## Background
Technical schools teach motion planning and camera-guided picking. They want a six-axis desktop robot arm, ordered from a catalogue, that each pair of students can run from their own computer. The maker is a small 3D-printing workshop. It cannot commission moulds, and one person assembles with hand tools. Volume is 200 arms a year.

## Goals
- Carry 0.1 kg at full reach, including smooth parts up to 30 mm thick held by suction from above or from the side.
- Reach at least 230 mm from the shoulder axis to the tool's mounting face.
- Turn at least ±120° at the base and in forearm roll, ±105° at the elbow, and ±80° at shoulder, wrist and tool.
- Return to a taught point within 2 mm at full reach.
- Carry a camera at the wrist that looks the way the tool picks.
- Have two push buttons and a lamp on the base, and a switch that cuts all joint drives while the computer link stays alive.
- Work through two-hour lessons.
- Let a teacher replace any joint drive with hand tools.

## Constraints
- Base within 100 x 100 mm; at most 400 mm tall when upright; at most 1 kg with its tool.
- Stand unaided when folded for storage. For work it may be fastened to the bench with M3 screws.
- Supply: the school's 12 V, 180 W adapter with an XT30 plug. Computer: USB type B.
- The school's vacuum pump and vent valve stay on the bench. They give 0.6 bar below room pressure through 3 x 2 mm hose, and are driven through a five-pin JST PH plug.
- Dry classrooms at room temperature.

# The design

**What the stretched arm asks**

I start with the arm straight out and a part on the suction tool. I set 108 mm from shoulder to elbow, 100.5 mm from elbow to wrist and 47.5 mm from wrist to flange. That gives 256 mm of reach. The part hangs 12.5 mm further out.

I estimate the four links at 90, 77, 69 and 54 g, with centres about 75, 145, 193 and 236 mm from the shoulder. Their moment is 0.43 N m. The 36 g tool adds 0.09 N m and the part 0.1 x 9.81 x 0.2685 = 0.26 N m. Tilting the wrist up swings the part out to 295 mm and adds about 0.02 N m, so the shoulder holds about 0.8 N m. Lessons last two hours, so I compare that with a servo's rated torque, not its stall torque.

A 40 x 20 mm bus servo rated at 0.98 N m, with 2.9 N m at stall, does it directly. I considered moving the elbow servo back to the shoulder with a belt. That takes 55 g off a 98 mm lever and saves only 0.05 N m, for a belt, two pulleys and a tensioner. Every joint therefore sits on its own servo.

The same servo serves J1 to J5:

- J1 (base) has no gravity load on a level bench. Reaching 180°/s in 0.2 s with about 0.017 kg m² takes 0.27 N m.
- J3 (elbow) holds about 0.39 N m.
- J4 (forearm roll) and J5 (wrist) each hold about 0.12 N m.

One type means one spare and one screw pattern. J6 (tool) gets a micro servo, because its mass sits at the end of the arm. With the stem level, a 30 mm part has its centre 15 mm past the lip and 59 mm from the axis. That is 0.058 N m, plus an estimated 0.007 N m for the tool's imbalance and its hose, against 0.07 N m rated.

**Keeping play out of the joints**

One count of the 12-bit encoder is 256 x 2π / 4096 = 0.4 mm at the flange, so the structure must add little to that.

At the base, an arm screwed straight to the servo would lean on bearings inside a 23.5 mm case. Any play there grows about elevenfold at the tool. I put a 50 x 65 x 7 mm thin-section bearing round an aluminium hub instead. The servo hangs from the hub, and its cradle takes only torque. Weight and tilt go through the bearing into the base's collar.

The pitch joints are forks. One cheek is screwed to the horn, and the other rides on an acetal idler on the servo's rear shaft. A single cheek would be lighter but would twist under a part held to one side. Forearm roll has no second support, so J4's own bearings carry about 0.21 N m of bending.

Screws that clamp resin lose tension as it creeps, so torque must not depend on friction. The horn screws have 3 mm shoulders in reamed holes. At stall each carries 2.9 / (4 x 0.007) = 104 N over 3 x 2 mm, or 17 MPa. Small ramped nibs take up the 0.25 mm play between the servo and its pocket.

The J4 servo lies across the forearm with its case centred on the elbow, so the arm folds equally both ways. At 120° the back plate's corner passes the upper arm by just under 1 mm. The price is a roll axis 10 mm to one side.

**Pieces for 200 a year without moulds**

Eleven pieces are resin prints: base shell, key leaf, cradle, pedestal, upper arm, elbow fork, front plate, wrist sleeve, wrist fork, camera bracket and cup holder. Printing allows hollow links, servo pockets and cable bridges in one piece. In return each piece needs a face to stand on, hollow ones need openings to drain through, and reamed holes need stock.

The hub can't be resin. A slot for the leads leaves one spoke, 5.9 mm wide and 6 mm high, between horn and rim. Stall torque bends it at 2,900 / 35 mm³, about 80 MPa. It is turned and milled from 6061-T6. The turntable is laser-cut acetal and the idlers are turned acetal. The base floor is laser-cut steel, 2.5 mm thick and 121 g, placed low to steady the folded arm.

**Getting six leads past a turning base**

If the servos were chained, the first plug up the arm would carry four stalled servos, 10.8 A, through a 3 A contact. Each bus servo therefore has its own fused lead from the board. The leads rise through a fixed chimney on the cradle, and the hub's slot turns round it. Slip rings would add a bought unit for a joint that turns only 270°.

A steel pin in the hub meets lugs on the cradle at 136.6°, about 2° before the spoke would reach the chimney. At stall it takes 2.9 / 0.0215 = 135 N.

Above the base, the bundle is tied to a bridge on each link, arches over each pitch axis and has a loop of slack for J4. A 3 x 2 mm hose runs with it, from a union on the pedestal to one on the wrist. The 6 V lead of J6 has smaller plugs that don't fit a 12 V socket.

The board hangs parts down, so every plug in the base is in reach with the floor off. The rocker switch opens the servo rail, and the logic has its own supply ahead of it.

**Assembly and service**

1. The hub, with its bearing and snap ring, goes into the collar from above. Cradle, board and standoffs follow from below.
2. The J1 servo is pushed up past a latch, which holds it while its horn screws are driven from above.
3. Leads, turntable and pedestal follow, then each servo and link outward. The sleeve is screwed to J4's horn before the J5 servo covers those screws.
4. The stop button's lead, soldered to the board beforehand, comes out through the front wall and is screwed to the button's terminals. The floor closes the base.

The suction tool goes on and off in one piece with two long screws.

**Check against the brief**

- Payload 0.1 kg: met on rated torque at J1 to J5, with at most 0.8 of 0.98 N m. J6 isn't shown: the part's 0.058 N m leaves 0.012 of its 0.07 N m for the tool's imbalance and hose, which must be measured. If they take more, J6 needs a stronger servo. The cup pulls with about 0.06 x 232 = 14 N. J4's and J6's own bearings under bending are to be tested.
- Reach 230 mm: met, 256 mm.
- Travel: met. Base and roll turn ±135° for the ±120° asked, the elbow ±120° for ±105°, and shoulder, wrist and tool ±90° for ±80°.
- Return within 2 mm: to be tested. The encoder allows it, but gear play is unknown.
- Camera: met. It looks square to the tool axis, parallel to the suction stem when the tool is at zero.
- Buttons, lamp and drive switch: met. The switch is on the back wall, and a student with a caught finger can't safely reach past the arm. A latching stop button on a lead therefore stands in front, in series with the switch. Its box is 346 mm from the base's axis, while the part's centre swings out to 295 mm. No joint has a brake, so the arm sinks when the drives are cut. How hard it then presses on a caught finger must be worked out before release.
- Two-hour lessons: servo temperature is to be tested.
- Replacing drives: met with hand tools. J1 is slow, because the pedestal must come off; J4 needs J5 out first, and J6 needs the wrist fork off.
- Base 100 x 100 mm: met. The shell is 85 mm square and stays within 92 mm over the switch.
- Height 400 mm: met, 356 mm, or 379 mm with the suction tool.
- Mass 1 kg: open until the storage brace is drawn and counted. My estimates for the arm with its tool add up to about 800 g. The stop button adds about 100 g, so I declare 900 g, to be confirmed on the scales.
- Standing folded: missed with the tool left on, and to be tested without it. With the shoulder at 48°, the elbow at 100° and the wrist at -50°, I estimate the centre of mass 38 mm out, and the feet end at 41 mm. With the tool left on, it moves to (764 x 38 + 36 x 184) / 800 = 45 mm and the arm tips. It must fold with the shoulder at -30°, the elbow at 120° and the wrist at 0° instead: (69 x 31 + 54 x 74 + 36 x 107 - 90 x 38 - 77 x 17) / 800 = 7 mm. Its joints would sink out of this fold without power, so a removable brace must hold them before the drives are cut. Still to be worked out is how it locks shoulder, elbow and wrist clear of the leads and the hose, within the 100 g left under the mass limit.
- Bench screws: met, with four M3 through the corners. Stretched out, a loose arm tips; ballast against that would add about 1.1 kg, more than the whole mass limit. A label on the front wall therefore warns that the drives may run only with all four screws tight in the bench.
- Supply: met for the connections, but not yet for the current. All loads at their peak take 14.7 A of the adapter's 15 A: 13.5 A for J1 to J5, 0.5 A for pump and valve, 0.4 A for J6, and an estimated 0.3 A for logic and converter losses. This last share must be measured; above 0.6 A, the controller must limit the servos' torque. The XT30 and USB openings are in one side wall.
- Pump and vacuum: met for the connections. The port is in the back wall, and the hose joins at the pedestal. At one end of the wrist's travel the hose bends on an estimated 10 mm radius, so kinking is to be tested.
- Dry classroom: met. Nothing is sealed.
- 200 a year: no piece needs a mould. Whether one person with hand tools keeps that pace depends on printing and assembly times, which are still to be worked out.

**An arm that can still tip in storage**

The model that follows doesn't yet have the new fold with its brace. No arm goes to a school until it has both.

design.py (build123d, millimetres) builds the pieces and their assembly, and ends with product, the parts list, where each made piece names the folder of its shop programs. Its other words: bodies: what moves as one, the first standing still; joins: how the copies of a body hold; joints: a tree, each at 0 in the pose drawn; holds_by: the pair that keeps a setting, or hand, or load; flexible: thin and springy; cables: drawn only; order: each copy with the way it comes from, and how far; show: about six seconds of the product at work; stands: false if it is held, hung or bolted down; mounted: what a wall, door or bench holds; beside: lies by the product; in_place: wound, tied or threaded where it sits; limbs: a latch, tab or flap that bends as part of its piece; yearly: how many are made in a year; spec: the ratings, loads, sizes and flows of such a product; drives: what moves each axis; tools: tool points with their payload. Part 1 of 3:

FILE: design.py
"""A six-axis desktop teaching arm. Printed links sit directly on bus servos; a camera looks down from the wrist."""
import math

from build123d import *


# ---- Axes. A link's x runs along it, y across it, and z along the pitch axes toward the horn side.
SHOULDER_HEIGHT = 100
UPPER_ARM = 108  # J2 to J3
FOREARM = 100.5  # J3 to J5, along the roll axis
ROLL_OFFSET = 10  # the roll axis passes beside the elbow
TOOL_OFFSET = 3  # the tool axis passes beside the wrist pitch axis
SHOULDER_ANGLE, ELBOW_ANGLE, WRIST_ANGLE = 48.3, 100.3, -50.5  # from the arm standing straight up
TRAVEL = {"base": 135, "shoulder": 90, "elbow": 120, "forearm roll": 135, "wrist pitch": 90, "tool roll": 90}  # each way

# ---- Bus servo of J1 to J5: z is its output, and its long end lies at -x
SERVO_L, SERVO_W, SERVO_D, SERVO_R = 40.5, 20.5, 23.5, 1.5
SERVO_FACE = SERVO_D / 2
SERVO_TAIL = SERVO_L - SERVO_W / 2  # axis to the long end
SERVO_MID = SERVO_W / 2 - SERVO_L / 2
CASE_SCREW_ACROSS, CASE_SCREW_TAIL = 8.5, 28.5  # M1.6 in the corners of both faces
TAIL_HOLES = [(-CASE_SCREW_TAIL, s * CASE_SCREW_ACROSS) for s in (1, -1)]
CASE_HOLES = TAIL_HOLES + [(CASE_SCREW_ACROSS, s * CASE_SCREW_ACROSS) for s in (1, -1)]
CASE_THREAD = 5.5
SERVO_BOSS_D, SERVO_BOSS_H = 12, 1
SPLINE_D, SPLINE_TEETH, SPLINE_DEPTH, SPLINE_TOP = 5.9, 25, 0.3, 16  # 25T servo spline
STUB_D = 6  # rear shaft
SOCKET_BACK, SOCKET_ASIDE = 18, 4  # two bus sockets in the rear face
SERVO_SOCKETS = [(-SOCKET_BACK, s * SOCKET_ASIDE) for s in (1, -1)]
POCKET_PLAY = 0.25
NIB_W, NIB_L, NIB_RAMP, NIB_CRUSH = 0.8, 4.5, 1.5, 0.04  # ramped nibs take up that play on the flanks as the servo is pushed home by hand
NIB_X, NIB_ASIDE, NIB_APART = (-SERVO_TAIL, -21), 8.5, 2.7  # on the flanks at floor and mouth, where the wall can give; on the faces each side of a screw
NIB_CLEAR = 0.05  # those on the faces let the case slide in even in a tight print, and back the wall as its screws draw it in

# ---- Horn face: four M2 on a 14 mm circle
HORN_D, HORN_T, HORN_FACE, HORN_CIRCLE = 19, 3, 17, 14
HORN_HUB_D = 9
HORN_HOLES = [(HORN_CIRCLE / 2 * math.cos(math.radians(a)), HORN_CIRCLE / 2 * math.sin(math.radians(a))) for a in (45, 135, 225, 315)]
PILOT_D, PILOT_DEPTH = HORN_D + 0.2, 1  # the recess that centres a link on its horn
FITTED_D, FITTED_L = 3, 2  # the horn screws have shoulders, which stand in reamed holes and carry the torque as dowels do
FITTED_PRINTED = FITTED_D - 0.1  # in the links these holes are drawn as printed, with stock for the reamer
HORN_SEAT = HORN_FACE + FITTED_L + 0.05  # where their heads bear: they clamp the link just before the shoulders land
CENTRE_HOLE = 4.8
IDLER_T, IDLER_BORE, IDLER_CHAMFER = 5, STUB_D + 0.1, 0.3

# ---- Screw holes and edges
M16_HOLE, M16_CLOSE, M16_HEAD = 1.9, 1.7, 3.4  # the close hole is for the screws that hold a servo against its torque
M2_HOLE, M2_HEAD = 2.4, 4.3
DOWEL_D, DOWEL_SLIP = 2, 2.03  # and the reamed hole that it slips into
DOWEL_PRINTED = 1.92  # in the pedestal that hole too is drawn as printed
TAPPING_PILOT, BRACKET_PILOT = 1.7, 1.45  # for screws of 2 and 1.7 that form their thread
LEAD_IN = 0.5
GLUE_PLAY = 0.2  # on the diameter of a printed hole
TICK_W, TICK_DEPTH, TICK_L = 0.6, 0.4, 4  # zero marks, a pair at each axis

# ---- Plugs: keyed and with a detent. The 6 V lead has a smaller kind, which fits no 12 V socket.
PIN_PITCH, PLUG_T, PLUG_IN, PLUG_OUT = 2, 3.6, 5, 2  # Hirose DF3, 3 A
WIDE, NARROW = (PIN_PITCH, PLUG_T, PLUG_IN), (1.25, 3.2, 3.5)  # pitch, thickness and depth; the narrow kind is Molex PicoBlade, 1 A
SOCKET_WALL, SOCKET_FLOOR = 0.6, 1
PLUG_GRIP = 0.02  # the contacts' hold, drawn as a tight fit

# ---- Base
BASE_W, BASE_H, BASE_R, BASE_EDGE = 85, 35, 4, 1.5
WALL, FLOOR_PLAY = 2.5, 0.25
BASE_LIFT = 0.5  # the feet stand out so far
CEILING = BASE_H - WALL
FLOOR_Z, FLOOR_T = 2.5, 2.5
FLOOR = FLOOR_Z + FLOOR_T
INSIDE = BASE_W / 2 - WALL
CORNERS = [(1, 1), (-1, 1), (-1, -1), (1, -1)]
DECK_SCREWS = [(30 * a, 35.5 * b) for a, b in CORNERS]
BENCH_HOLES = [(38 * a, 38 * b) for a, b in CORNERS]  # M3 cap screws into the bench pass right through; their heads bear on the deck, round the lead-in
BENCH_HOLE_D, POST_D = 3.4, 7
CORNER_NOTCH, NOTCH_R = 34, 1  # floor and board pass the corner tubes
FOOT_D = 6  # rubber washers under the corner tubes
STANDOFF_AF, STANDOFF_L, STANDOFF_THREAD = 4, 22, 5
TAB_X, TAB_Z, TAB_D, TAB_NECK, TAB_ROOT, TAB_SLIT = (10, 21.3), 23, 3.2, 1.9, 2.7, 0.4  # keyhole-shaped keys over the two buttons
TAB_JOINT, TAB_PROUD = 0.25, 0.5  # tabs so short would crack in resin: they are parted from the wall and ride on leaves behind it
KEY_SKIN, KEY_BAR, KEY_BAR_T, KEY_PLAY = 1, (4, 8), 1.4, 0.15  # wall in front of the leaves; foot and top of the bar that joins them
LEAF_W, LEAF_T, LEAF_RELIEF = 4, 1, 0.3
KEY_GAP, BUTTON_TRAVEL = 0.4, 0.25
LAMP_AT, LAMP_D = (34, -25), 4.4
LAMP_STEM_D, LAMP_STEM_L = 3, 4.8
LABEL_AT, LABEL_SIZE, LABEL_T = (-17, 23), (40, 16), 0.2  # the bench warning, beside the keys
ESTOP_AT, ESTOP_BOX, ESTOP_NECK, ESTOP_HEAD = (-6.5, -380), (68, 68, 50), (30, 8), (40, 16)  # the stop button stands in front, beyond the arm's reach
ESTOP_LEAD_D, ESTOP_OUT, ESTOP_HOLE = 3.2, 8, (10, 3.6)  # its lead leaves the box at this height; height and width of the hole in the front wall
INLET_Y, INLET_DOWN, INLET_HOLE = 21, 2.6, (12.5, 7.5)  # passes the whole body of an XT30 plug, 10.2 x 5.2
USB_Y, USB_DOWN, USB_HOLE = 3, 5.6, (10, 9.5)  # USB type B plug
PORT_X, PORT_DOWN, PORT_HOLE = 16, 2.4, (13, 6)  # JST PH plug of pump and vent valve; in the back wall, as the keys take the front one
SWITCH_X, SWITCH_Z = -14.5, 12  # in the back wall
SWITCH_PANEL, SWITCH_EXTRA = 1.7, 0.2  # the wall is thinned for its catches, and the cut-out is that much longer in a panel over 1.5

# ---- Rocker switch 21 x 15, as sold
ROCKER_SWITCH_L = 21  # rim length, in front of the panel
ROCKER_SWITCH_W = 15  # rim width
ROCKER_SWITCH_RIM = 2  # rim thickness
ROCKER_SWITCH_CUT_L = 19.2  # cut-out length
ROCKER_SWITCH_CUT_W = 13  # cut-out width
ROCKER_SWITCH_PANEL_MIN = 0.8  # thinnest panel
ROCKER_SWITCH_PANEL_MAX = 2.5  # thickest panel
ROCKER_SWITCH_DEPTH = 12.5  # body depth behind the panel's front, without the tabs
ROCKER_SWITCH_TILT = 10  # tilt of the rocker to either side
ROCKER_SWITCH_TAB_W = 4.8  # width of the push-on tabs
ROCKER_SWITCH_TAB_L = 7.5  # length of the tabs
ROCKER_SWITCH_TABS = [[0, 0], [7, 0]]  # tabs' places, x and y

# ---- Controller board: a frame round the J1 servo. It hangs parts down, so that its plugs are reached with the floor off.
BOARD_T, BOARD_FACE = 1.6, FLOOR + STANDOFF_L
BOARD_BACK = BOARD_FACE + BOARD_T
BOARD_EDGE, BOARD_GAP, BOARD_TAIL, BOARD_BAY = INSIDE - 0.5, 13, -33, (8.5, -21)  # the bay lets the leads through
BOARD_WINDOW = [(BOARD_GAP, BOARD_GAP), (BOARD_TAIL, BOARD_GAP), (BOARD_TAIL, -BOARD_GAP), (-BOARD_BAY[0], -BOARD_GAP),
                (-BOARD_BAY[0], BOARD_BAY[1]), BOARD_BAY, (BOARD_BAY[0], -BOARD_GAP), (BOARD_GAP, -BOARD_GAP)]
BOARD_HOLE_D = 2.2
BUS_SOCKETS = [(-14.5, -21), (-23.5, -21), (-13, -32), (-22, -32), (-32.5, -21)]  # J1 to J5
MICRO_SOCKET, CAMERA_SOCKET = (0, -36), (16, -18.5)
SWITCH_PADS, SWITCH_PAD_D = [(-19.7, 16.5), (-15.5, 16.5)], 0.85
ESTOP_PADS = [(-7.75, -30), (-5.25, -30)]  # in series with the switch
BUTTON_TIP = 0.2 - INSIDE  # the buttons' plungers end here

# ---- Collar, bearing, hub and turntable
COLLAR_D, COLLAR_BLEND = 75, 2.5
TABLE_D, TABLE_T, TABLE_TOP, TABLE_TICK = 70, 2, 53, 3
TABLE_Z = TABLE_TOP - TABLE_T
TABLE_GAP, TABLE_TICK_W = 0.5, 0.45
TABLE_BORE, TABLE_DOWEL_HOLE = 34, 2.2
BEARING_D, BEARING_OD, BEARING_B, BEARING_Z = 50, 65, 7, 41  # 6810
BEARING_PITCH, BALL_D, BALLS = 57.5, 3.75, 28
BEARING_TOP = BEARING_Z + BEARING_B
COLLAR_SEAT_D = BEARING_OD + 0.15  # the outer ring is set in retaining compound
OUTER_SHOULDER_D, INNER_SHOULDER_D, SHOULDER_T = 62, 53.5, 2  # the arm's weight goes from the hub's shoulder through the bearing to the collar's
BASE_HORN = 42  # face of the J1 horn. The hub alone sets this height: the servo hangs from it, and its cradle takes only the torque
BASE_SERVO = BASE_HORN - HORN_FACE
HUB_RECESS = 4
RING_GROOVE_D, RING_GROOVE_W, RING_T, RING_W, RING_GAP = 48.8, 1.6, 1.5, 2.3, 5  # snap ring SW 50 under the inner ring; it has no lugs to rub on the outer one
HUB_FOOT, HUB_FLOOR = BASE_HORN - HUB_RECESS, BASE_SERVO + HORN_SEAT
HUB_SEAT_D, HUB_BORE = BEARING_D + 0.01, 37  # k5 in the inner ring
HUB_THREAD, HUB_DOWEL_DEPTH = 5.5, 4
TABLE_DOWELS, TABLE_DOWEL_L, PEDESTAL_DOWEL_DEPTH = [(14.5 * s, 16.5 * s) for s in (1, -1)], 8, 3.2  # they centre and clock turntable and pedestal
HUB_SLOT_R, HUB_SLOT_W, HUB_SLOT_ARC = 14.6, 7.8, 304  # the slot passes round the chimney over all of J1's travel
CHIMNEY_W, CHIMNEY_BORE, CHIMNEY_ARC, CHIMNEY_TOP = 7, 5.3, 30, (46, 50)  # a fixed duct keeps the leads off the turning hub; its rim falls toward the axis
STOP_R, STOP_D, STOP_L, STOP_HOLE = 21.5, 3, 16, 2.99  # a pin, pressed in flush with the hub's top, ends J1's travel before the hub meets the chimney
STOP_ARC, STOP_PLAY = 2 * TRAVEL["base"] + 1, 0.4  # its way between two lugs on the cradle
STOP_LUG_X, STOP_LUG, STOP_LUG_TOP = -19, (7, 8), HUB_FOOT - 0.7
CRADLE_R, CRADLE_T, CRADLE_WALL, CRADLE_FOOT, CRADLE_SPIGOT = 34.5, 2, 2, 19, 2.5
EAR_W, EAR_BOSS_D = 8, 5.5
LATCH_W, LATCH_SLIT, LATCH_ROOT = 8, 0.8, 26  # a latch in the tail wall bears the J1 servo while its horn screws are driven
LATCH_BARB, LATCH_RAMP, LATCH_FLOAT = 0.6, 2, 0.5  # they then lift the servo off the barb

# ---- Sleeves that hold the pitch servos, and the forks over them
SLEEVE_W, SLEEVE_D, SLEEVE_R = 24, 30.5, 1.7
SLEEVE_SEAT = SLEEVE_D / 2 - 1.4  # where the heads of the case screws bear
SLEEVE_MOUTH = 14.3  # from the joint's axis
SLEEVE_BORE = (19, 22)
TONGUE_W, TONGUE_TOP, TONGUE_CLEAR = 6, 14.4, HORN_D / 2 + 0.8
FACET_BACK, FACET_FROM = 5.5, 2  # bevelled corners at the upper arm's mouth
FORK_IN, FORK_OUT, FORK_BOSS = HORN_FACE - PILOT_DEPTH, 19, 20
FORK_R, CHEEK_W, FORK_EDGE, FORK_ROOT_R = 11.3, 22.2, 0.7, 2
LEAD_WINDOW_W, WINDOW_EDGE = 11, 1  # the edges that leads pass are rounded
TIE_W, TIE_T, TIE_HEAD = 2.5, 1, (4.7, 5, 3.6)  # cable tie 2.5 x 100
TIE_SPAN, TIE_ROOM = 7.4, 5.2  # it holds the bundle in two rows of three
BRIDGE_L, BRIDGE_H, TUNNEL_H = 6, 2.5, 1.4  # each link has a bridge on its far side, to which they are tied
BRIDGE_LIFT = 2.5  # those on the sleeves stand higher, so that a lead has room to bend down into its plug
CRADLE_TIE_Z, PEDESTAL_TIE_X, SLEEVE_TIE_X, ELBOW_TIE_X, ELBOW_TIE_Y = 22, -25, -30, 14.5, 3  # all but the first from the nearest pitch axis
WRIST_TIE_X, WRIST_TIE_Y = 26, 1.2  # beside the hose's barb, which leaves the hose room to swing as J5 turns
HOSE_D, BARB_D, BARB_L, BARB_BORE = 3, 2.4, 5, 1.4  # polyurethane hose 3 x 2
UNION_D, UNION_L, EYE_WALL = 4, 4, 1.4  # a barbed union at each end of the arm's hose
PEDESTAL_UNION, WRIST_UNION, WRIST_SOCKET_Y = (-24, -12.5, -22.5), (36, -5.5, -24), 0.6

PEDESTAL_W, PEDESTAL_TOP = 25, SHOULDER_HEIGHT - 10.5
PEDESTAL_FLARE = [(0.8, 45, 46), (2.6, 37.5, 40), (4.8, 30.5, 34.6), (7, 26.5, 31.6), (9.5, PEDESTAL_W, SLEEVE_D)]  # height, size in x, size in y
FOOT_SCREWS = [(18.3 * a, 10 * b) for a, b in CORNERS]
FOOT_SEAT = 1.8
PEDESTAL_BACK, PEDESTAL_BACK_R = 12, 3  # the far wall rises so far above the axis, behind the servo
PEDESTAL_BORE, FUNNEL_D, FUNNEL_H = 17, 19, 6.5  # the leads twist in here as J1 turns
PEDESTAL_WINDOW_Z, PEDESTAL_WINDOW = 64.5, (8, 13)

SHOULDER_R, SHOULDER_STEP, SHOULDER_BLEND = 12.5, 24, 5
SHOULDER_ROOT = 19
SPARE_CIRCLE, SPARE_D = 17.6, 2.5  # four holes for a larger horn
ARM_WINDOWS, ARM_WINDOW_L = (38.5, 63.5), 16  # the leads enter and leave the hollow arm

ROLL_SERVO = 42.5  # elbow to the middle of the J4 servo
ROLL_BACK = ROLL_SERVO - SERVO_FACE
PLATE_MARGIN, BACK_PLATE_T, FRONT_PLATE_T = 0.6, 4, 2
RIB_L, RIB_W, RIB_H = 31, 19, 2.7
PAD_FROM, PAD_TO, PAD_H = -20, -6, 0.9  # over the J4 gears; a collar as high stands round the horn
BACK_SEAT, FRONT_SEAT = 2.4, 1  # plate under the screw heads
ELBOW_WINDOW = (20.7, -5.3, 6.5, 8)  # x, y, length, width
SLEEVE_HORN = ROLL_SERVO + HORN_FACE - FOREARM  # face of the J4 horn, from J5

# ---- Micro servo of J6: z is its output, z = 0 the underside of its ears
MICRO_L, MICRO_W, MICRO_DOWN, MICRO_UP, MICRO_AXIS = 22.8, 12.2, 15.9, 6.8, 6.1
MICRO_MID = MICRO_AXIS - MICRO_L / 2
MICRO_EARS, MICRO_EAR_T, MICRO_EAR_PITCH = 32.3, 2.5, 27.8
MICRO_HOLES = [(MICRO_MID + s * MICRO_EAR_PITCH / 2, 0) for s in (1, -1)]
MICRO_BOSS_D, MICRO_BOSS_TOP, MICRO_GEAR_D, MICRO_LEAD_Z = 11.6, 10.8, 5.6, -12
MICRO_SPLINE_D, MICRO_TEETH, MICRO_SPLINE_TOP = 4.8, 20, 13.8  # 20T servo spline
MICRO_SEAMS = (-13.4, 4.2)  # where the case's floor and gear cover begin
FLANGE_FACE, FLANGE_SEAT = 16.5, 14.8
FLANGE_THREADS = [(HORN_CIRCLE / 2 * a, HORN_CIRCLE / 2 * b) for a, b in ((0, 1), (0, -1), (1, 0), (-1, 0))]  # with plain holes between them

# ---- Wrist
WRIST_L, WRIST_TIP_W, WRIST_WALL, WRIST_SKIN = 44, 21, 10.5, 1.9
MICRO_X = WRIST_L - WRIST_WALL - MICRO_EAR_T
WRIST_CROWN = [(-10.5, 15), (-15.7, 7.5), (-15.7, 3.5), (-18.7, 3.5)]  # y and half width of the end wall, up to the ear screw
WRIST_CHIN = [(10.5, 10), (15, 6)]
GUARD_AT, GUARD_SIZE, GUARD_H = (7.7, 13.8), (5.6, 4), 3.3  # a lug on each side of the flange
BRACKET_X, BRACKET_LEG = 27.5, 11.6
BRACKET_SCREWS = [(BRACKET_X + s * 3.6, 7) for s in (1, -1)]
BRACKET_SEAT = FORK_OUT - 1.2
BRACKET_TOP, BRACKET_BLOCK, BRACKET_KNEE = 4, 5, 13.5  # the blocks inside the cheeks
BRACKET_PLATE, BRACKET_T, BRACKET_FRONT = 20.6, 2.4, 45
CAMERA_X, CAMERA_L, CAMERA_W, CAMERA_T = 32.8, 22.5, 32, 1.2
LENS_D, LENS_L, LENS_HOLDER_D = 13, 10, 14  # M12 lens
CAMERA_NUT, CAMERA_NUT_H = 10.5, 2.8  # two M2 nuts on the board
CAMERA_PLUG = (-9.3, -6)  # mouth of the camera's socket, from the lens

# ---- Suction tool: z stands on the flange, the stem slides along x
HOLDER_D, HOLDER_T, LUG_T, LUG_W, STEM_HEIGHT = 22, 3, 6, 21, 12.5
TOOL_SCREWS, TOOL_SCREW_SEAT = FLANGE_THREADS[:2], 17.5  # they go down through the lug, between the nuts, so the tool comes off in one piece
TOOL_DOWELS, TOOL_DOWEL_L = HORN_HOLES[1:3], 5  # half in the flange, and glued into the holder while a flange holds them in place
BUSH_D, BUSH_ENDS, STEM_D, NUT_AF, NUT_T = 10, (-6.5, 13), 6, 14, 3  # M10 x 1
SPRING_L, SPRING_D, SPRING_WIRE, SPRING_COILS = 10.5, 8, 0.6, 4
STEM_COLLAR, STEM_HEX, STEM_HEX_AF, STEM_BORE = 3, 7, 12, 2.5
STEM_TOP_AF, STEM_TOP_H, PORT_THREAD = 7, 4, 3  # 8.1 across corners, so the nuts pass over it
FITTING_H = 2.5
CUP_SEAT = BUSH_ENDS[0] - SPRING_L - STEM_COLLAR - STEM_HEX
CUP_D, CUP_SPIGOT_D, CUP_SPIGOT_L = 20, 7, 6
CUP_OUTSIDE = [(6.5, 0), (6.5, -7), (6, -8), (9.5, -11.5), (9.5, -12.3), (6.3, -14.3), (CUP_D / 2, -17)]
CUP_WALL = 1
TOOL_AT = (2, 66)  # it lies behind the base until it is screwed to the flange

UP, DOWN = (Align.CENTER, Align.CENTER, Align.MIN), (Align.CENTER, Align.CENTER, Align.MAX)
OVER = Rot(180, 0, 0)
BEHIND_KEYS = Plane.XZ.offset(BASE_W / 2 - KEY_SKIN)
POCKET_W, POCKET_D = SERVO_W + POCKET_PLAY, SERVO_D + POCKET_PLAY
CRADLE_TIE = Plane((0, -POCKET_W / 2 - CRADLE_WALL, CRADLE_TIE_Z), x_dir=(0, 0, 1), z_dir=(0, -1, 0)).location
PEDESTAL_TIE, SLEEVE_TIE = (Pos(x, 0, -SLEEVE_D / 2 - lift) * OVER for x, lift in ((PEDESTAL_TIE_X, 0), (SLEEVE_TIE_X, BRIDGE_LIFT)))
ELBOW_TIE, WRIST_TIE = (Pos(x, y, -FORK_OUT) * OVER for x, y in ((ELBOW_TIE_X, ELBOW_TIE_Y), (WRIST_TIE_X, WRIST_TIE_Y)))


# ======== Features that several pieces share
def level(z, side=1):
    """The plane at z on the horn side (1) or at -z on the idler side (-1), facing out."""
    return Plane((0, 0, side * z), x_dir=(1, 0, 0), z_dir=(0, 0, side))


def at(points, z=0):
    return [(x, y, z) for x, y in points]


def spline_outline(d, teeth):
    with BuildSketch() as outline:
        Polygon(*[Vector(d / 2 - SPLINE_DEPTH * (k % 2), 0).rotate(Axis.Z, 180 * k / teeth) for k in range(2 * teeth)], align=None)
    return outline.sketch


def plug_outline(pins, grown=0, kind=WIDE):
    pitch, thickness, _ = kind
    with BuildSketch() as outline:
        Rectangle(pins * pitch + 0.6 + 2 * grown, thickness + 2 * grown)
        if not grown:
            with Locations((0, thickness / 2)):  # key
                Rectangle(pitch, 0.6)
    return outline.sketch


def notched_square(half):
    """The corners of the floor's or the board's outline."""
    quarter = [Vector(half, CORNER_NOTCH), Vector(CORNER_NOTCH, CORNER_NOTCH), Vector(CORNER_NOTCH, half)]
    return [tuple(p.rotate(Axis.Z, 90 * k))[:2] for k in range(4) for p in quarter]


def ring_slot(arc, width, r=HUB_SLOT_R):
    """About the J1 axis, with its middle at -y."""
    with BuildSketch() as outline:
        with BuildLine():
            middle = CenterArc((0, 0), r, -90 - arc / 2, arc)
        SlotArc(middle, width)
    return outline.sketch


def nib(crush=NIB_CRUSH):
    """Stands on a pocket's wall at z = 0; the servo comes from +x."""
    height = POCKET_PLAY / 2 + crush
    with BuildPart() as part:
        with BuildSketch(Plane.XZ):
            Polygon((0, 0), (NIB_L + NIB_RAMP, 0), (NIB_L, height), (0, height), align=None)
        extrude(amount=NIB_W / 2, both=True)
    return part.part


def servo_room():
    """What a sleeve gives up to its servo, about the joint's axis: the pocket less its nibs, the screw holes and the notch for the plug."""
    with BuildPart() as room:
        with BuildSketch(Plane.YZ):
            Rectangle(POCKET_W, POCKET_D)
        extrude(amount=-SERVO_TAIL)
        for side in (1, -1):
            with Locations(Plane((0, side * POCKET_W / 2, 0), x_dir=(1, 0, 0), z_dir=(0, -side, 0))), Locations(*[(x, s * NIB_ASIDE) for x in NIB_X for s in (1, -1)]):
                add(nib(), mode=Mode.SUBTRACT)
            with Locations(level(-POCKET_D / 2, side)), Locations(*[(-SERVO_TAIL, y) for _, y in TAIL_HOLES]), GridLocations(0, NIB_APART, 1, 2):
                add(nib(-NIB_CLEAR), mode=Mode.SUBTRACT)
            with Locations(level(SERVO_FACE, side)), Locations(*TAIL_HOLES):
                Cylinder(M16_CLOSE / 2, SLEEVE_SEAT - SERVO_FACE, align=UP)
            with Locations(level(SLEEVE_SEAT, side)), Locations(*TAIL_HOLES):
                Cylinder(M16_HEAD / 2, 3, align=UP)
        with BuildSketch(level(SERVO_FACE, -1)):
            with Locations((-SOCKET_BACK - PLUG_T, 0)):
                RectangleRounded(2.5 * PLUG_T, 2 * (SOCKET_ASIDE + 2.1 * PIN_PITCH), 1.5, align=(Align.MIN, Align.CENTER))
        extrude(amount=SLEEVE_D / 2)
    return room.part


def mouth_lead_in(x):
    with BuildPart() as lead_in:
        for back, grown in ((LEAD_IN, 0), (0, LEAD_IN)):
            with BuildSketch(Plane.YZ.offset(x - back)):
                Rectangle(POCKET_W + 2 * grown, POCKET_D + 2 * grown)
        loft()
    return lead_in.part


def zero_tongue():
    """The tongue that reaches from a sleeve's mouth up to the horn, with the joint's zero mark."""
    with BuildPart() as tongue:
        with BuildSketch(level(SERVO_FACE + POCKET_PLAY / 2 + LEAD_IN)):
            with Locations((-SLEEVE_MOUTH - 1, 0)):
                Rectangle(SLEEVE_MOUTH / 2, TONGUE_W, align=(Align.MIN, Align.CENTER))
            Circle(TONGUE_CLEAR, mode=Mode.SUBTRACT)
        extrude(amount=TONGUE_TOP - SERVO_FACE - POCKET_PLAY / 2 - LEAD_IN)
        with Locations((-SLEEVE_MOUTH, 0, TONGUE_TOP)):
            Box(SLEEVE_MOUTH, TICK_W, TICK_DEPTH, align=(Align.MIN, Align.CENTER, Align.MAX), mode=Mode.SUBTRACT)
    return tongue.part


def horn_room(r):
    """What a fork of end radius r gives up to horn and idler: a channel that they slide into, the screw holes and the zero marks."""
    with BuildPart() as room:
        for side, hole in ((1, FITTED_PRINTED), (-1, M2_HOLE)):
            with BuildSketch(level(FORK_IN - 1, side)):
                Circle(PILOT_D / 2)
                Rectangle(2 * r, PILOT_D, align=(Align.MAX, Align.CENTER))
            extrude(amount=PILOT_DEPTH + 1)
            with Locations(level(HORN_FACE, side)):
                Cylinder(CENTRE_HOLE / 2, 4, align=UP)
                with Locations(*HORN_HOLES):
                    Cylinder(hole / 2, 4, align=UP)
            with Locations(level(HORN_SEAT, side)), Locations(*HORN_HOLES):
                Cylinder(M2_HEAD / 2, 2, align=UP)
        with Locations((0, 0, FORK_BOSS)), PolarLocations(r, 3, 90, 270):
            Box(2.4, TICK_W, 2 * TICK_DEPTH)
    return room.part


def cheeks(outline):
    """Both cheeks of the elbow or wrist fork, each with a round boss, over the horn or the idler."""
    with BuildPart() as pair:
        extrude(outline.moved(Pos(0, 0, FORK_IN)), FORK_OUT - FORK_IN, dir=(0, 0, 1))
        fillet(pair.faces().sort_by(Axis.Z)[-1].edges(), FORK_EDGE)
        with Locations((0, 0, FORK_IN)):
            Cylinder(FORK_R, FORK_BOSS - FORK_IN, align=UP)
        fillet(pair.faces().sort_by(Axis.Z)[-1].edges(), FORK_EDGE)
        mirror(about=Plane.XY)
    return pair.part


def tie_bridge(lift=0):
    """Its feet stand on z = -lift; the leads lie on it along x, and their tie passes under it."""
    with BuildPart() as bridge:
        with BuildSketch(Plane.XZ) as section, Locations((0, -lift)):
            Rectangle(BRIDGE_L, BRIDGE_H + lift, align=(Align.CENTER, Align.MIN))
            fillet(section.vertices().group_by(Axis.Y)[-1], WINDOW_EDGE)
            Rectangle(TIE_W + 0.5, TUNNEL_H + lift, align=(Align.CENTER, Align.MIN), mode=Mode.SUBTRACT)
        extrude(amount=TIE_SPAN / 2, both=True)
    return bridge.part


def lead_window(length, width, wall):
    """What a wall between z = 0 and z = wall gives up to the leads; the edges that they cross are rounded."""
    with BuildPart() as window:
        with BuildSketch(Plane.XZ):
            with Locations((0, wall / 2)):
                Rectangle(length + 2 * WINDOW_EDGE, 2 * wall)
                with GridLocations(length + 2 * wall, 0, 2, 1):
                    RectangleRounded(2 * wall, wall, WINDOW_EDGE, mode=Mode.SUBTRACT)
        extrude(amount=width / 2, both=True)
    return window.part


def tick():
    """A zero mark in the face z = 0, from the origin along x."""
    with BuildPart() as mark:
        Box(TICK_L, TICK_W, 2 * TICK_DEPTH, align=(Align.MIN, Align.CENTER, Align.CENTER))
    return mark.part


def screw(d, length, head_d, head_h, kind="pan"):
    """The head bears on z = 0; a countersunk one ends there."""
    r, top = d / 2, 0 if kind == "sunk" else head_h
    tip = [(0, -length), (0.1 * d, -length), (r, 0.8 * d - length)] if kind == "tapping" else [(0, -length), (0.38 * d, -length), (r, 0.12 * d - length)]
    head = {"sunk": [(r, -head_h), (head_d / 2, 0)], "cap": [(r, 0), (head_d / 2, 0), (head_d / 2, 0.9 * top), (head_d / 2 - 0.1 * top, top)]}.get(kind)
    with BuildPart() as part:
        with BuildSketch(Plane.XZ):
            with BuildLine():
                Polyline((0, top), *tip, *(head or [(r, 0), (head_d / 2, 0), (head_d / 2, 0.4 * top)]))
                if head:
                    Line(head[-1], (0, top))
                else:
                    RadiusArc((head_d / 2, 0.4 * top), (0.3 * head_d, top), -top)
                    Line((0.3 * head_d, top), (0, top))
            make_face()
        revolve(axis=Axis.Z)
        with BuildSketch(Plane.XY.offset(top)):
            if kind == "cap":
                RegularPolygon(0.4 * d, 6, major_radius=False)
            else:
                Rectangle(d, d / 4)
                Rectangle(d / 4, d)
        extrude(amount=-head_h / 2, mode=Mode.SUBTRACT)
    return part.part


# ======== Base
def key_outline(slit=0, joint=0):
    with BuildSketch() as outline:
        with Locations(*[(x, TAB_Z) for x in TAB_X]):
            Circle(TAB_D / 2 + slit)
            Rectangle(TAB_NECK + 2 * slit, TAB_ROOT + joint, align=(Align.CENTER, Align.MIN))
    return outline.sketch


def leaf_outline(play=0):
    with BuildSketch() as outline:
        with Locations(*[(x, KEY_BAR[1]) for x in TAB_X]):
            Rectangle(LEAF_W + 2 * play, TAB_Z + TAB_ROOT - KEY_BAR[1] + play, align=(Align.CENTER, Align.MIN))
    return outline.sketch


def key_bar_outline(play=0):
    with BuildSketch() as outline:
        with Locations((sum(TAB_X) / 2, sum(KEY_BAR) / 2)):
            Rectangle(TAB_X[1] - TAB_X[0] + 2 * (LEAF_W + play), KEY_BAR[1] - KEY_BAR[0] + 2 * play)
    return outline.sketch


def make_base_shell():
    with BuildPart() as shell:
        with BuildSketch(Plane.XY.offset(BASE_LIFT)):
            RectangleRounded(BASE_W, BASE_W, BASE_R)
        extrude(amount=BASE_H - BASE_LIFT)
        fillet(shell.edges().filter_by(Plane.XY), BASE_EDGE)
        with Locations((0, 0, BASE_H)):
            Cylinder(COLLAR_D / 2, TABLE_TOP - BASE_H, align=UP)
        fillet(shell.faces().filter_by(Plane.XY).sort_by(Axis.Z)[1].inner_wires()[0].edges(), COLLAR_BLEND)
        fillet(shell.faces().sort_by(Axis.Z)[-1].edges(), BASE_EDGE)
        with BuildSketch():  # open underneath, with a tube in each corner
            RectangleRounded(2 * INSIDE, 2 * INSIDE, BASE_R - WALL)
            with Locations(*BENCH_HOLES):
                Circle(POST_D / 2, mode=Mode.SUBTRACT)
        extrude(amount=CEILING, mode=Mode.SUBTRACT)
        with BuildSketch(Plane.XZ):  # the cradle's bore, the bearing's shoulder and seat, and the turntable's recess
            seat, lip, well, floor = COLLAR_SEAT_D / 2, OUTER_SHOULDER_D / 2, TABLE_D / 2 + TABLE_GAP, TABLE_Z - 0.5
            under = BEARING_Z - SHOULDER_T
            Polygon((0, CEILING), (seat + LEAD_IN, CEILING), (seat, CEILING + LEAD_IN), (seat, under - seat + lip), (lip, under), (lip, BEARING_Z), (seat, BEARING_Z),
                    (seat, floor - LEAD_IN), (seat + LEAD_IN, floor), (well, floor), (well, TABLE_TOP), (0, TABLE_TOP), align=None)
        revolve(axis=Axis.Z, mode=Mode.SUBTRACT)
        add(Pos(0, TABLE_D / 2, TABLE_TOP) * Rot(0, 0, 90) * tick(), mode=Mode.SUBTRACT)
        with Locations(*at(DECK_SCREWS, BASE_H)):
            CounterSinkHole(M2_HOLE / 2, 2.25, WALL, 90)
        with Locations(*at(BENCH_HOLES, BASE_H)):
            CounterSinkHole(BENCH_HOLE_D / 2, 2.1, counter_sink_angle=90)
        with Locations((*LAMP_AT, BASE_H)):
            Hole((LAMP_STEM_D + GLUE_PLAY) / 2)
        with Locations(Location((ESTOP_AT[0], -BASE_W / 2, ESTOP_HOLE[0]), (90, 0, 0))):  # the stop button's lead
            Cylinder(ESTOP_HOLE[1] / 2, 2 * WALL, mode=Mode.SUBTRACT)
        extrude(BEHIND_KEYS * leaf_outline(2 * TAB_SLIT), KEY_SKIN - WALL, mode=Mode.SUBTRACT)
        extrude(BEHIND_KEYS * key_bar_outline(KEY_PLAY), KEY_SKIN - WALL, mode=Mode.SUBTRACT)
        extrude(BEHIND_KEYS * key_outline(TAB_SLIT, TAB_JOINT), KEY_SKIN, mode=Mode.SUBTRACT)
        with BuildSketch(Plane.YZ.offset(INSIDE)):
            with Locations((INLET_Y, BOARD_FACE - INLET_DOWN)):
                RectangleRounded(*INLET_HOLE, 1)
            with Locations((USB_Y, BOARD_FACE - USB_DOWN)):
                RectangleRounded(*USB_HOLE, 1)
        extrude(amount=WALL, mode=Mode.SUBTRACT)
        with BuildSketch(Plane((PORT_X, INSIDE, BOARD_FACE - PORT_DOWN), x_dir=(1, 0, 0), z_dir=(0, 1, 0))):  # flared, for the fingertips
            RectangleRounded(*PORT_HOLE, 0.5)
        extrude(amount=WALL, taper=-30, mode=Mode.SUBTRACT)
        with Locations((SWITCH_X, BASE_W / 2, SWITCH_Z)):
            Box(ROCKER_SWITCH_CUT_L + SWITCH_EXTRA, 2 * WALL, ROCKER_SWITCH_CUT_W, mode=Mode.SUBTRACT)
        with Locations((SWITCH_X, INSIDE, SWITCH_Z)):
            Box(ROCKER_SWITCH_CUT_L + 4, 2 * (WALL - SWITCH_PANEL), ROCKER_SWITCH_CUT_W, mode=Mode.SUBTRACT)
    return shell.part


def make_key_leaf():
    """Its bar is glued into the front wall; each key rests clear of its button."""
    face = BEHIND_KEYS.offset(-LEAF_RELIEF)
    with BuildPart() as leaf:
        extrude(BEHIND_KEYS * key_bar_outline(), -KEY_BAR_T)
        extrude(face * leaf_outline(), -LEAF_T)
        extrude(face * key_outline(), LEAF_RELIEF + KEY_SKIN + TAB_PROUD)
    return leaf.part


def make_base_floor():
    """Four screws hold it to the standoffs; with it off, every plug in the base is in reach."""
    with BuildPart() as floor:
        with BuildSketch() as outline:
            Polygon(*notched_square(INSIDE - FLOOR_PLAY), align=None)
            fillet(outline.vertices(), NOTCH_R)
            with Locations(*DECK_SCREWS):
                Circle(M2_HOLE / 2, mode=Mode.SUBTRACT)
        extrude(amount=FLOOR_T)
    return floor.part


def make_servo_cradle():
    """Centres in the collar. The J1 servo slides up its pocket until the horn seats in the hub; the nibs at the tail take its torque without play."""
    under, length, width = CEILING - CRADLE_T, SERVO_L + POCKET_PLAY, POCKET_W + 2 * CRADLE_WALL
    tail, barb = SERVO_MID - length / 2, BASE_SERVO - SERVO_FACE - LATCH_FLOAT
    with BuildPart() as cradle:
        with Locations((0, 0, CEILING)):  # spigot, open at the servo's tail
            Cylinder(COLLAR_SEAT_D / 2 - 0.15, CRADLE_SPIGOT, align=UP)
            chamfer(cradle.faces().sort_by(Axis.Z)[-1].edges(), 0.3)
            Cylinder(COLLAR_SEAT_D / 2 - CRADLE_WALL, CRADLE_SPIGOT, align=UP, mode=Mode.SUBTRACT)
            Box(CRADLE_R, width, CRADLE_SPIGOT, align=(Align.MAX, Align.CENTER, Align.MIN), mode=Mode.SUBTRACT)
        with BuildSketch(Plane.XY.offset(under)):
            Circle(CRADLE_R)
            for x, y in DECK_SCREWS:
                SlotCenterPoint((x / 2, y / 2), (x, y), EAR_W)
        extrude(amount=CRADLE_T)
        with BuildSketch(Plane.XY.offset(BOARD_BACK)):  # bosses and a ledge, which back the board when a plug is pushed in
            with Locations((SERVO_MID, 0)):
                Rectangle(length, width + 2 * CRADLE_WALL)
            with Locations((-BOARD_BAY[0], 0)):
                Rectangle(CRADLE_R, CRADLE_R, align=(Align.MIN, Align.MAX), mode=Mode.SUBTRACT)
            with Locations(*DECK_SCREWS):
                Circle(EAR_BOSS_D / 2)
        extrude(amount=under - BOARD_BACK)
        with BuildSketch(Plane.XY.offset(CRADLE_FOOT)):
            with Locations((SERVO_MID, 0)):
                RectangleRounded(length + 2 * CRADLE_WALL, width, SERVO_R + CRADLE_WALL)
        extrude(amount=CEILING - CRADLE_FOOT)
        for z, grown in ((CRADLE_FOOT, LEAD_IN), (CRADLE_FOOT + LEAD_IN, 0), (CEILING, 0)):
            with BuildSketch(Plane.XY.offset(z)):
                with Locations((SERVO_MID, 0)):
                    RectangleRounded(length + 2 * grown, POCKET_W + 2 * grown, SERVO_R + grown)
        loft(ruled=True, mode=Mode.SUBTRACT)
        for side in (1, -1):
            with Locations(Plane((-CASE_SCREW_TAIL + NIB_APART, side * POCKET_W / 2, CEILING), x_dir=(0, 0, -1), z_dir=(0, -side, 0))), GridLocations(0, NIB_APART, 1, 2):
                add(nib())
        with Locations((tail, 0, LATCH_ROOT)):
            Box(CRADLE_WALL, LATCH_W + 2 * LATCH_SLIT, LATCH_ROOT, align=(Align.MAX, Align.CENTER, Align.MAX), mode=Mode.SUBTRACT)
        with BuildSketch(Plane.XZ):
            Polygon((tail, LATCH_ROOT), (tail - CRADLE_WALL, LATCH_ROOT), (tail - CRADLE_WALL, barb - LATCH_RAMP), (tail - LATCH_BARB / 2, barb - LATCH_RAMP),
                    (tail + LATCH_BARB, barb), (tail, barb), align=None)
        extrude(amount=LATCH_W / 2, both=True)
        extrude(ring_slot(CHIMNEY_ARC, CHIMNEY_W).moved(Pos(0, 0, CEILING)), CHIMNEY_TOP[1] - CEILING, dir=(0, 0, 1))
        with BuildSketch(Plane.YZ):  # the chimney's sloping rim
            inner, outer = CHIMNEY_W - HUB_SLOT_R - 2, -CHIMNEY_W / 2 - HUB_SLOT_R
            Polygon((outer, CHIMNEY_TOP[1]), (inner, CHIMNEY_TOP[0]), (inner, CHIMNEY_TOP[1]), align=None)
        extrude(amount=HUB_SLOT_R, both=True, mode=Mode.SUBTRACT)
        bore = ring_slot(CHIMNEY_ARC, CHIMNEY_BORE)
        extrude(bore.moved(Pos(0, 0, under)), CHIMNEY_TOP[1] - under, dir=(0, 0, 1), mode=Mode.SUBTRACT)
        loft([bore.moved(Pos(0, -CRADLE_T, under)), bore.moved(Pos(0, 0, CEILING))], mode=Mode.SUBTRACT)  # its lead-in
        with BuildSketch(Plane.XY.offset(CEILING)):  # lugs, each with a seat for the stop pin
            with Locations((STOP_LUG_X, 0)), GridLocations(0, POCKET_W + STOP_LUG[1], 1, 2):
                Rectangle(*STOP_LUG)
            add(ring_slot(STOP_ARC, STOP_D + 2 * STOP_PLAY, STOP_R), rotation=90, mode=Mode.SUBTRACT)
        extrude(amount=STOP_LUG_TOP - CEILING)
        add(CRADLE_TIE * tie_bridge())
        with Locations(*at(DECK_SCREWS, CEILING)):
            Hole(M2_HOLE / 2)
    return cradle.part


def make_controller_board():
    """The parts stand on +z; it is drawn from the back, as it hangs in the base."""
    with BuildPart() as board:
        with BuildSketch(level(0, -1)) as outline:
            Polygon(*notched_square(BOARD_EDGE), align=None)
            Polygon(*BOARD_WINDOW, align=None, mode=Mode.SUBTRACT)
            fillet(outline.vertices(), NOTCH_R)
            with Locations(*DECK_SCREWS):
                Circle(BOARD_HOLE_D / 2, mode=Mode.SUBTRACT)
            with Locations(*SWITCH_PADS, *ESTOP_PADS):
                Circle(SWITCH_PAD_D / 2, mode=Mode.SUBTRACT)
        extrude(amount=-BOARD_T)
    return board.part


def make_hub():
    seat, shoulder, c = HUB_SEAT_D / 2, INNER_SHOULDER_D / 2, LEAD_IN
    with BuildPart() as hub:
        with BuildSketch(Plane.XZ):
            Polygon((0, BASE_HORN), (PILOT_D / 2, BASE_HORN), (PILOT_D / 2, HUB_FOOT), (seat - c, HUB_FOOT), (seat, HUB_FOOT + c), (seat, BEARING_TOP), (shoulder, BEARING_TOP),
                    (shoulder, TABLE_Z), (HUB_BORE / 2, TABLE_Z), (HUB_BORE / 2, HUB_FLOOR), (0, HUB_FLOOR), align=None)
            with Locations((RING_GROOVE_D / 2, BEARING_Z)):
                Rectangle(RING_W, RING_GROOVE_W, align=(Align.MIN, Align.MAX), mode=Mode.SUBTRACT)
        revolve(axis=Axis.Z)
        extrude(ring_slot(HUB_SLOT_ARC, HUB_SLOT_W).moved(Pos(0, 0, HUB_FOOT)), HUB_FLOOR - HUB_FOOT, dir=(0, 0, 1), mode=Mode.SUBTRACT)
        with Locations((0, 0, HUB_FLOOR)):
            Hole(CENTRE_HOLE / 2)
            with Locations(*HORN_HOLES):
                Hole(FITTED_D / 2)
        with Locations(*at(FOOT_SCREWS, TABLE_Z)):
            Hole(1, HUB_THREAD + 1)  # M2
        with Locations(*at(TABLE_DOWELS, TABLE_Z)):
            Hole(DOWEL_D / 2, HUB_DOWEL_DEPTH + 1)
        with Locations((STOP_R, 0, TABLE_Z)):
            Hole(STOP_HOLE / 2)
    return hub.part


def make_turntable():
    with BuildPart() as table:
        with BuildSketch():
            Circle(TABLE_D / 2)
            Circle(TABLE_BORE / 2, mode=Mode.SUBTRACT)
            with Locations(*FOOT_SCREWS):
                Circle(M2_HOLE / 2, mode=Mode.SUBTRACT)
            with Locations(*TABLE_DOWELS):
                Circle(TABLE_DOWEL_HOLE / 2, mode=Mode.SUBTRACT)
        extrude(amount=TABLE_T)
        with Locations((0, 0, TABLE_T)), PolarLocations(TABLE_D / 2, 3, -90, 270):  # zero marks
            Box(TABLE_TICK, TABLE_TICK_W, 0.3, align=(Align.MAX, Align.CENTER, Align.MAX), mode=Mode.SUBTRACT)
    return table.part


# ======== Links
def pedestal_back():
    """About the J2 axis: the far wall round the idler, slotted for the servo's rear shaft; under it the tie's bridge and the hose union's eye."""
    foot, (x, y, z) = PEDESTAL_TOP - SHOULDER_HEIGHT - LEAD_IN, PEDESTAL_UNION
    with BuildPart() as back:
        with BuildSketch(level(POCKET_D / 2, -1)) as outline:
            with Locations((foot, 0)):
                Rectangle(PEDESTAL_BACK - foot, PEDESTAL_W, align=(Align.MIN, Align.CENTER))
            fillet(outline.vertices().group_by(Axis.X)[-1], PEDESTAL_BACK_R)
            Circle(HORN_D / 2 + 0.3, mode=Mode.SUBTRACT)
            Rectangle(PEDESTAL_BACK, STUB_D + 1, align=(Align.MIN, Align.CENTER), mode=Mode.SUBTRACT)
        extrude(amount=(SLEEVE_D - POCKET_D) / 2)
        with BuildSketch(Plane.YZ):
            RectangleRounded(PEDESTAL_W, SLEEVE_D, SLEEVE_R)
        extrude(amount=PEDESTAL_BACK, both=True, mode=Mode.INTERSECT)
        with BuildSketch(Plane.YZ.offset(x)):
            with Locations((y, z)):
                Rectangle(UNION_D / 2 + EYE_WALL, -z - POCKET_D / 2, align=(Align.MIN, Align.MIN))
                Circle(UNION_D / 2 + EYE_WALL)
                Circle((UNION_D + GLUE_PLAY) / 2, mode=Mode.SUBTRACT)
        extrude(amount=UNION_L / 2, both=True)
        add(PEDESTAL_TIE * tie_bridge())
    return back.part


def make_pedestal():
    """Stands on z = 0; the horn side is -y."""
    height, seat = PEDESTAL_TOP - TABLE_TOP, Pos(0, 0, SHOULDER_HEIGHT - TABLE_TOP) * Rot(90, 0, 0) * Rot(0, 0, 90)
    ledge = SHOULDER_HEIGHT - TABLE_TOP - SERVO_TAIL
    with BuildPart() as pedestal:
        for z, w, d in PEDESTAL_FLARE:
            with BuildSketch(Plane.XY.offset(z)):
                RectangleRounded(w, d, SLEEVE_R)
        loft()
        extrude(pedestal.faces().sort_by(Axis.Z)[0], PEDESTAL_FLARE[0][0])
        extrude(pedestal.faces().sort_by(Axis.Z)[-1], height - PEDESTAL_FLARE[-1][0])
        Cone(TABLE_BORE / 2, FUNNEL_D / 2, FUNNEL_H, align=UP, mode=Mode.SUBTRACT)
        with BuildSketch():
            RectangleRounded(PEDESTAL_BORE, SLEEVE_D - 2 * WALL, 2)
        extrude(amount=ledge, mode=Mode.SUBTRACT)
        add(seat * servo_room(), mode=Mode.SUBTRACT)
        add(seat * mouth_lead_in(PEDESTAL_TOP - SHOULDER_HEIGHT), mode=Mode.SUBTRACT)
        add(seat * pedestal_back())
        add(seat * Pos(PEDESTAL_TOP - SHOULDER_HEIGHT - 1.5 * TICK_L, 0, SLEEVE_D / 2) * tick(), mode=Mode.SUBTRACT)
        add(seat * Pos(PEDESTAL_WINDOW_Z - SHOULDER_HEIGHT, 0, -SLEEVE_D / 2) * lead_window(*PEDESTAL_WINDOW, WALL), mode=Mode.SUBTRACT)
        with Locations(*TABLE_DOWELS):
            Cylinder(DOWEL_PRINTED / 2, PEDESTAL_DOWEL_DEPTH, align=UP, mode=Mode.SUBTRACT)
        with Locations(*at(FOOT_SCREWS, FOOT_SEAT)):
            Cylinder(M2_HOLE / 2, FOOT_SEAT, align=DOWN, mode=Mode.SUBTRACT)
            Cylinder(M2_HEAD / 2, ledge, align=UP, mode=Mode.SUBTRACT)
    return pedestal.part

def make_upper_arm():
    mouth, half = UPPER_ARM - SLEEVE_MOUTH, SLEEVE_W / 2
    with BuildPart() as arm:
        for x, w, d, r in ((0, 2 * SHOULDER_R, 2 * FORK_BOSS, 1), (SHOULDER_STEP, SLEEVE_W, 2 * FORK_BOSS, 1),
                           (SHOULDER_STEP + SHOULDER_BLEND, SLEEVE_W, SLEEVE_D, SLEEVE_R), (mouth, SLEEVE_W, SLEEVE_D, SLEEVE_R)):
            with BuildSketch(Plane.YZ.offset(x)):
                RectangleRounded(w, d, r)
        loft(ruled=True)
        with BuildSketch(Plane.YZ):  # round end of the fork
            RectangleRounded(2 * SHOULDER_R, 2 * FORK_BOSS, 1)
            split(bisect_by=Plane.YZ)
        revolve(axis=Axis.Z, revolution_arc=180)
        with BuildSketch(Plane.XZ):
            RectangleRounded(2 * SHOULDER_ROOT, 2 * FORK_IN, FORK_ROOT_R)
        extrude(amount=SLEEVE_W, both=True, mode=Mode.SUBTRACT)
        with BuildSketch(Plane.YZ):  # hollow from end to end
            RectangleRounded(SLEEVE_BORE[0], SLEEVE_D - 2 * WALL, 2)
        extrude(amount=UPPER_ARM - SERVO_TAIL - WALL, mode=Mode.SUBTRACT)
        with BuildSketch(Plane.YZ):  # through the ledge that the servo stops on
            RectangleRounded(SLEEVE_BORE[0] - 4, SLEEVE_BORE[1], 2)
        extrude(amount=UPPER_ARM, mode=Mode.SUBTRACT)
        for a, b in CORNERS:
            p, q, r = Vector(mouth, a * FACET_FROM, b * SLEEVE_D / 2), Vector(mouth - FACET_BACK, a * half, b * SLEEVE_D / 2), Vector(mouth, a * half, b * (SERVO_FACE + 1))
            with BuildSketch(Plane(p, z_dir=(r - p).cross(q - p) * a * b)):
                Circle(SLEEVE_W)
            extrude(amount=FACET_BACK, mode=Mode.SUBTRACT)
        with Locations((UPPER_ARM, 0)):
            add(servo_room(), mode=Mode.SUBTRACT)
            add(mouth_lead_in(-SLEEVE_MOUTH), mode=Mode.SUBTRACT)
            add(zero_tongue())
            add(SLEEVE_TIE * tie_bridge(BRIDGE_LIFT))
        add(horn_room(SHOULDER_R), mode=Mode.SUBTRACT)
        with BuildSketch(level(FORK_IN)):
            with PolarLocations(SPARE_CIRCLE / 2, 4):
                Circle(SPARE_D / 2)
        extrude(amount=FORK_BOSS, mode=Mode.SUBTRACT)
        with Locations(*[(x, 0, -SLEEVE_D / 2) for x in ARM_WINDOWS]):
            add(lead_window(ARM_WINDOW_L, LEAD_WINDOW_W, WALL), mode=Mode.SUBTRACT)
    return arm.part


def make_elbow_fork():
    web, seat = ROLL_BACK - BACK_PLATE_T, Plane((ROLL_BACK, ROLL_OFFSET, 0), x_dir=(0, 1, 0), z_dir=(1, 0, 0))
    with BuildSketch() as outline:
        Rectangle(ROLL_BACK, CHEEK_W, align=(Align.MIN, Align.CENTER))
    with BuildPart() as fork:
        add(cheeks(outline.sketch))
        with BuildSketch(Plane.XZ):  # web between the cheeks
            with Locations((ROLL_BACK, 0)):
                Rectangle(BACK_PLATE_T + FORK_ROOT_R, 2 * FORK_IN, align=(Align.MAX, Align.CENTER))
            RectangleRounded(2 * web, 2 * FORK_IN, FORK_ROOT_R, mode=Mode.SUBTRACT)
        extrude(amount=CHEEK_W / 2, both=True)
        with BuildPart():  # the J4 servo's back plate and its rib
            with BuildSketch(Plane.YZ.offset(web)):
                RectangleRounded(SERVO_L + 2 * PLATE_MARGIN, SERVO_W + 2 * PLATE_MARGIN, SERVO_R + PLATE_MARGIN)
            extrude(amount=BACK_PLATE_T)
            fillet(faces().sort_by(Axis.X)[0].edges(), 0.6)
            with BuildSketch(Plane.YZ.offset(web)):
                RectangleRounded(RIB_L, RIB_W, 2.5)
            extrude(amount=-RIB_H)
            fillet(faces().sort_by(Axis.X)[0].edges(), 1.5)
        add(ELBOW_TIE * tie_bridge())
        with Locations(seat):
            Cylinder(STUB_D / 2 + 0.1, HORN_FACE - SERVO_FACE, align=DOWN, mode=Mode.SUBTRACT)
            Cone(STUB_D / 2, STUB_D / 2 + LEAD_IN, LEAD_IN, align=DOWN, mode=Mode.SUBTRACT)
            with Locations(*CASE_HOLES):
                Cylinder(M16_CLOSE / 2, BACK_PLATE_T, align=DOWN, mode=Mode.SUBTRACT)
            with Locations(*at(CASE_HOLES, -BACK_SEAT)):
                Cylinder(M16_HEAD / 2, BACK_PLATE_T, align=DOWN, mode=Mode.SUBTRACT)
        with BuildSketch(seat):
            with Locations((-SOCKET_BACK, 0)):
                RectangleRounded(PLUG_T + 2.6, 2 * (SOCKET_ASIDE + 2.1 * PIN_PITCH), 1)
        extrude(amount=-BACK_PLATE_T - RIB_H, mode=Mode.SUBTRACT)
        with BuildSketch(Plane.XY.offset(-FORK_IN + FORK_ROOT_R)):
            with Locations(ELBOW_WINDOW[:2]):
                RectangleRounded(*ELBOW_WINDOW[2:], 2)
        extrude(amount=-FORK_IN, mode=Mode.SUBTRACT)
        add(horn_room(FORK_R), mode=Mode.SUBTRACT)
    return fork.part


def make_front_plate():
    """Lies on the J4 servo's output face, at z = 0."""
    with BuildPart() as plate:
        with BuildSketch():
            with Locations((SERVO_MID, 0)):
                RectangleRounded(SERVO_L + 2 * PLATE_MARGIN, SERVO_W + 2 * PLATE_MARGIN, SERVO_R + PLATE_MARGIN)
        extrude(amount=FRONT_PLATE_T)
        fillet(plate.faces().sort_by(Axis.Z)[-1].edges(), 0.5)
        with BuildSketch(Plane.XY.offset(FRONT_PLATE_T)):
            with Locations(((PAD_FROM + PAD_TO) / 2, 0)):
                RectangleRounded(PAD_TO - PAD_FROM, SERVO_W - 0.4, 1.5)
            Circle(SERVO_W / 2 + PLATE_MARGIN - 0.1)
            Circle(HORN_D / 2 + 0.3, mode=Mode.SUBTRACT)
        extrude(amount=PAD_H)
        with Locations((0, 0, FRONT_PLATE_T)):
            CounterBoreHole(SERVO_BOSS_D / 2 + 0.1, HORN_CIRCLE / 2 + 1.5, 0.5)
        with Locations(*at(CASE_HOLES, FRONT_PLATE_T + PAD_H)):
            CounterBoreHole(M16_HOLE / 2, M16_HEAD / 2, FRONT_PLATE_T + PAD_H - FRONT_SEAT)
        with Locations((0, SERVO_W / 2 + PLATE_MARGIN, 0)):  # zero mark
            Box(TICK_W, 2 * TICK_DEPTH, FRONT_PLATE_T + PAD_H, align=UP, mode=Mode.SUBTRACT)
    return plate.part


def make_wrist_sleeve():
    """About the J5 axis; the roll axis is x."""
    foot = SLEEVE_HORN - PILOT_DEPTH
    floor = Plane.YZ.offset(SLEEVE_HORN + HORN_SEAT - HORN_FACE)
    with BuildPart() as sleeve:
        with BuildSketch(Plane.YZ.offset(foot)):
            RectangleRounded(SLEEVE_W, SLEEVE_D, SLEEVE_R)
        extrude(amount=-foot - SLEEVE_MOUTH)
        fillet(sleeve.faces().sort_by(Axis.X)[0].edges(), 1.5)
        with BuildSketch(floor.offset(1)):
            RectangleRounded(*SLEEVE_BORE, 3)
        extrude(amount=-foot, mode=Mode.SUBTRACT)
        add(servo_room(), mode=Mode.SUBTRACT)
        add(mouth_lead_in(-SLEEVE_MOUTH), mode=Mode.SUBTRACT)
        add(zero_tongue())
        add(SLEEVE_TIE * tie_bridge(BRIDGE_LIFT))
        add(Pos(foot, 0, SLEEVE_D / 2) * tick(), mode=Mode.SUBTRACT)
        with Locations(Plane.YZ.offset(SLEEVE_HORN)):
            Cylinder(PILOT_D / 2, PILOT_DEPTH, align=DOWN, mode=Mode.SUBTRACT)
        with Locations(Plane.YZ.offset(foot)):
            Cone(PILOT_D / 2 + 0.3, PILOT_D / 2 - 0.1, 0.4, align=UP, mode=Mode.SUBTRACT)
        with Locations(floor):
            Cylinder(CENTRE_HOLE / 2, 6, mode=Mode.SUBTRACT)
            with Locations(*HORN_HOLES):
                Cylinder(FITTED_PRINTED / 2, 6, mode=Mode.SUBTRACT)
                Cylinder(M2_HEAD / 2, 2, align=UP, mode=Mode.SUBTRACT)
    return sleeve.part


def make_wrist_fork():
    wall, seat = WRIST_L - WRIST_WALL, Plane((WRIST_L - WRIST_WALL, TOOL_OFFSET, 0), x_dir=(0, 1, 0), z_dir=(1, 0, 0))
    tip = WRIST_TIP_W / 2
    with BuildSketch() as outline:
        Polygon((0, CHEEK_W / 2), (0, -CHEEK_W / 2), (wall, -tip), (WRIST_L, -tip), (WRIST_L, tip), (wall, tip), align=None)
    half = [*reversed(WRIST_CROWN), (-tip, FORK_IN), (tip, FORK_IN), *WRIST_CHIN]
    with BuildPart() as fork:
        add(cheeks(outline.sketch))
        with BuildSketch(Plane.YZ.offset(wall)) as end_wall:
            Polygon(*[(y, -z) for y, z in half], *reversed(half), align=None)
            fillet(end_wall.vertices().filter_by(lambda v: abs(v.X) > tip + 1), 1.2)
        extrude(amount=WRIST_WALL, dir=(1, 0, 0))
        with BuildSketch(Plane.YZ.offset(WRIST_L)):
            with Locations((GUARD_AT[0], 0)), GridLocations(0, 2 * GUARD_AT[1], 1, 2):
                RectangleRounded(*GUARD_SIZE, 1)
        extrude(amount=GUARD_H)
        with BuildSketch(seat):  # pocket for the micro servo's gear head
            with Locations((MICRO_MID, 0)):
                RectangleRounded(MICRO_L + POCKET_PLAY, MICRO_W + POCKET_PLAY, 0.6)
        extrude(amount=WRIST_WALL - WRIST_SKIN, mode=Mode.SUBTRACT)
        with Locations(seat):
            Cylinder(HORN_HUB_D / 2 + 0.3, WRIST_WALL, align=UP, mode=Mode.SUBTRACT)
        add(seat.offset(WRIST_WALL).location * Pos(-HORN_D / 2 - TICK_L, 0) * tick(), mode=Mode.SUBTRACT)
        with Locations(seat), Locations(*MICRO_HOLES):
            Cylinder(TAPPING_PILOT / 2, WRIST_WALL, align=UP, mode=Mode.SUBTRACT)
        for side in (1, -1):
            with Locations(*[(x, y, side * FORK_OUT) for x, y in BRACKET_SCREWS]):
                Cylinder(M16_HOLE / 2, 2 * (FORK_OUT - FORK_IN), mode=Mode.SUBTRACT)
                Cylinder(M16_HEAD / 2, 2 * (FORK_OUT - BRACKET_SEAT), mode=Mode.SUBTRACT)
        add(WRIST_TIE * tie_bridge())
        with BuildSketch(Plane.YZ.offset(WRIST_UNION[0])) as saddle:  # holds the hose's union and the J6 lead's socket
            _, y, z = WRIST_UNION
            side, top = y - UNION_D / 2 - EYE_WALL, z - UNION_D / 2 - EYE_WALL - GLUE_PLAY
            with Locations((side, top)):
                Rectangle(WRIST_SOCKET_Y + UNION_D + GLUE_PLAY - side, -FORK_OUT - top, align=(Align.MIN, Align.MIN))
            fillet(saddle.vertices().group_by(Axis.Y)[0], 1)
            with Locations((y, z)):
                Circle((UNION_D + GLUE_PLAY) / 2, mode=Mode.SUBTRACT)
            with Locations((WRIST_SOCKET_Y, z)):
                add(plug_outline(3, SOCKET_WALL + GLUE_PLAY / 2, NARROW), mode=Mode.SUBTRACT)
        extrude(amount=UNION_L / 2, both=True)
        add(horn_room(FORK_R), mode=Mode.SUBTRACT)
    return fork.part
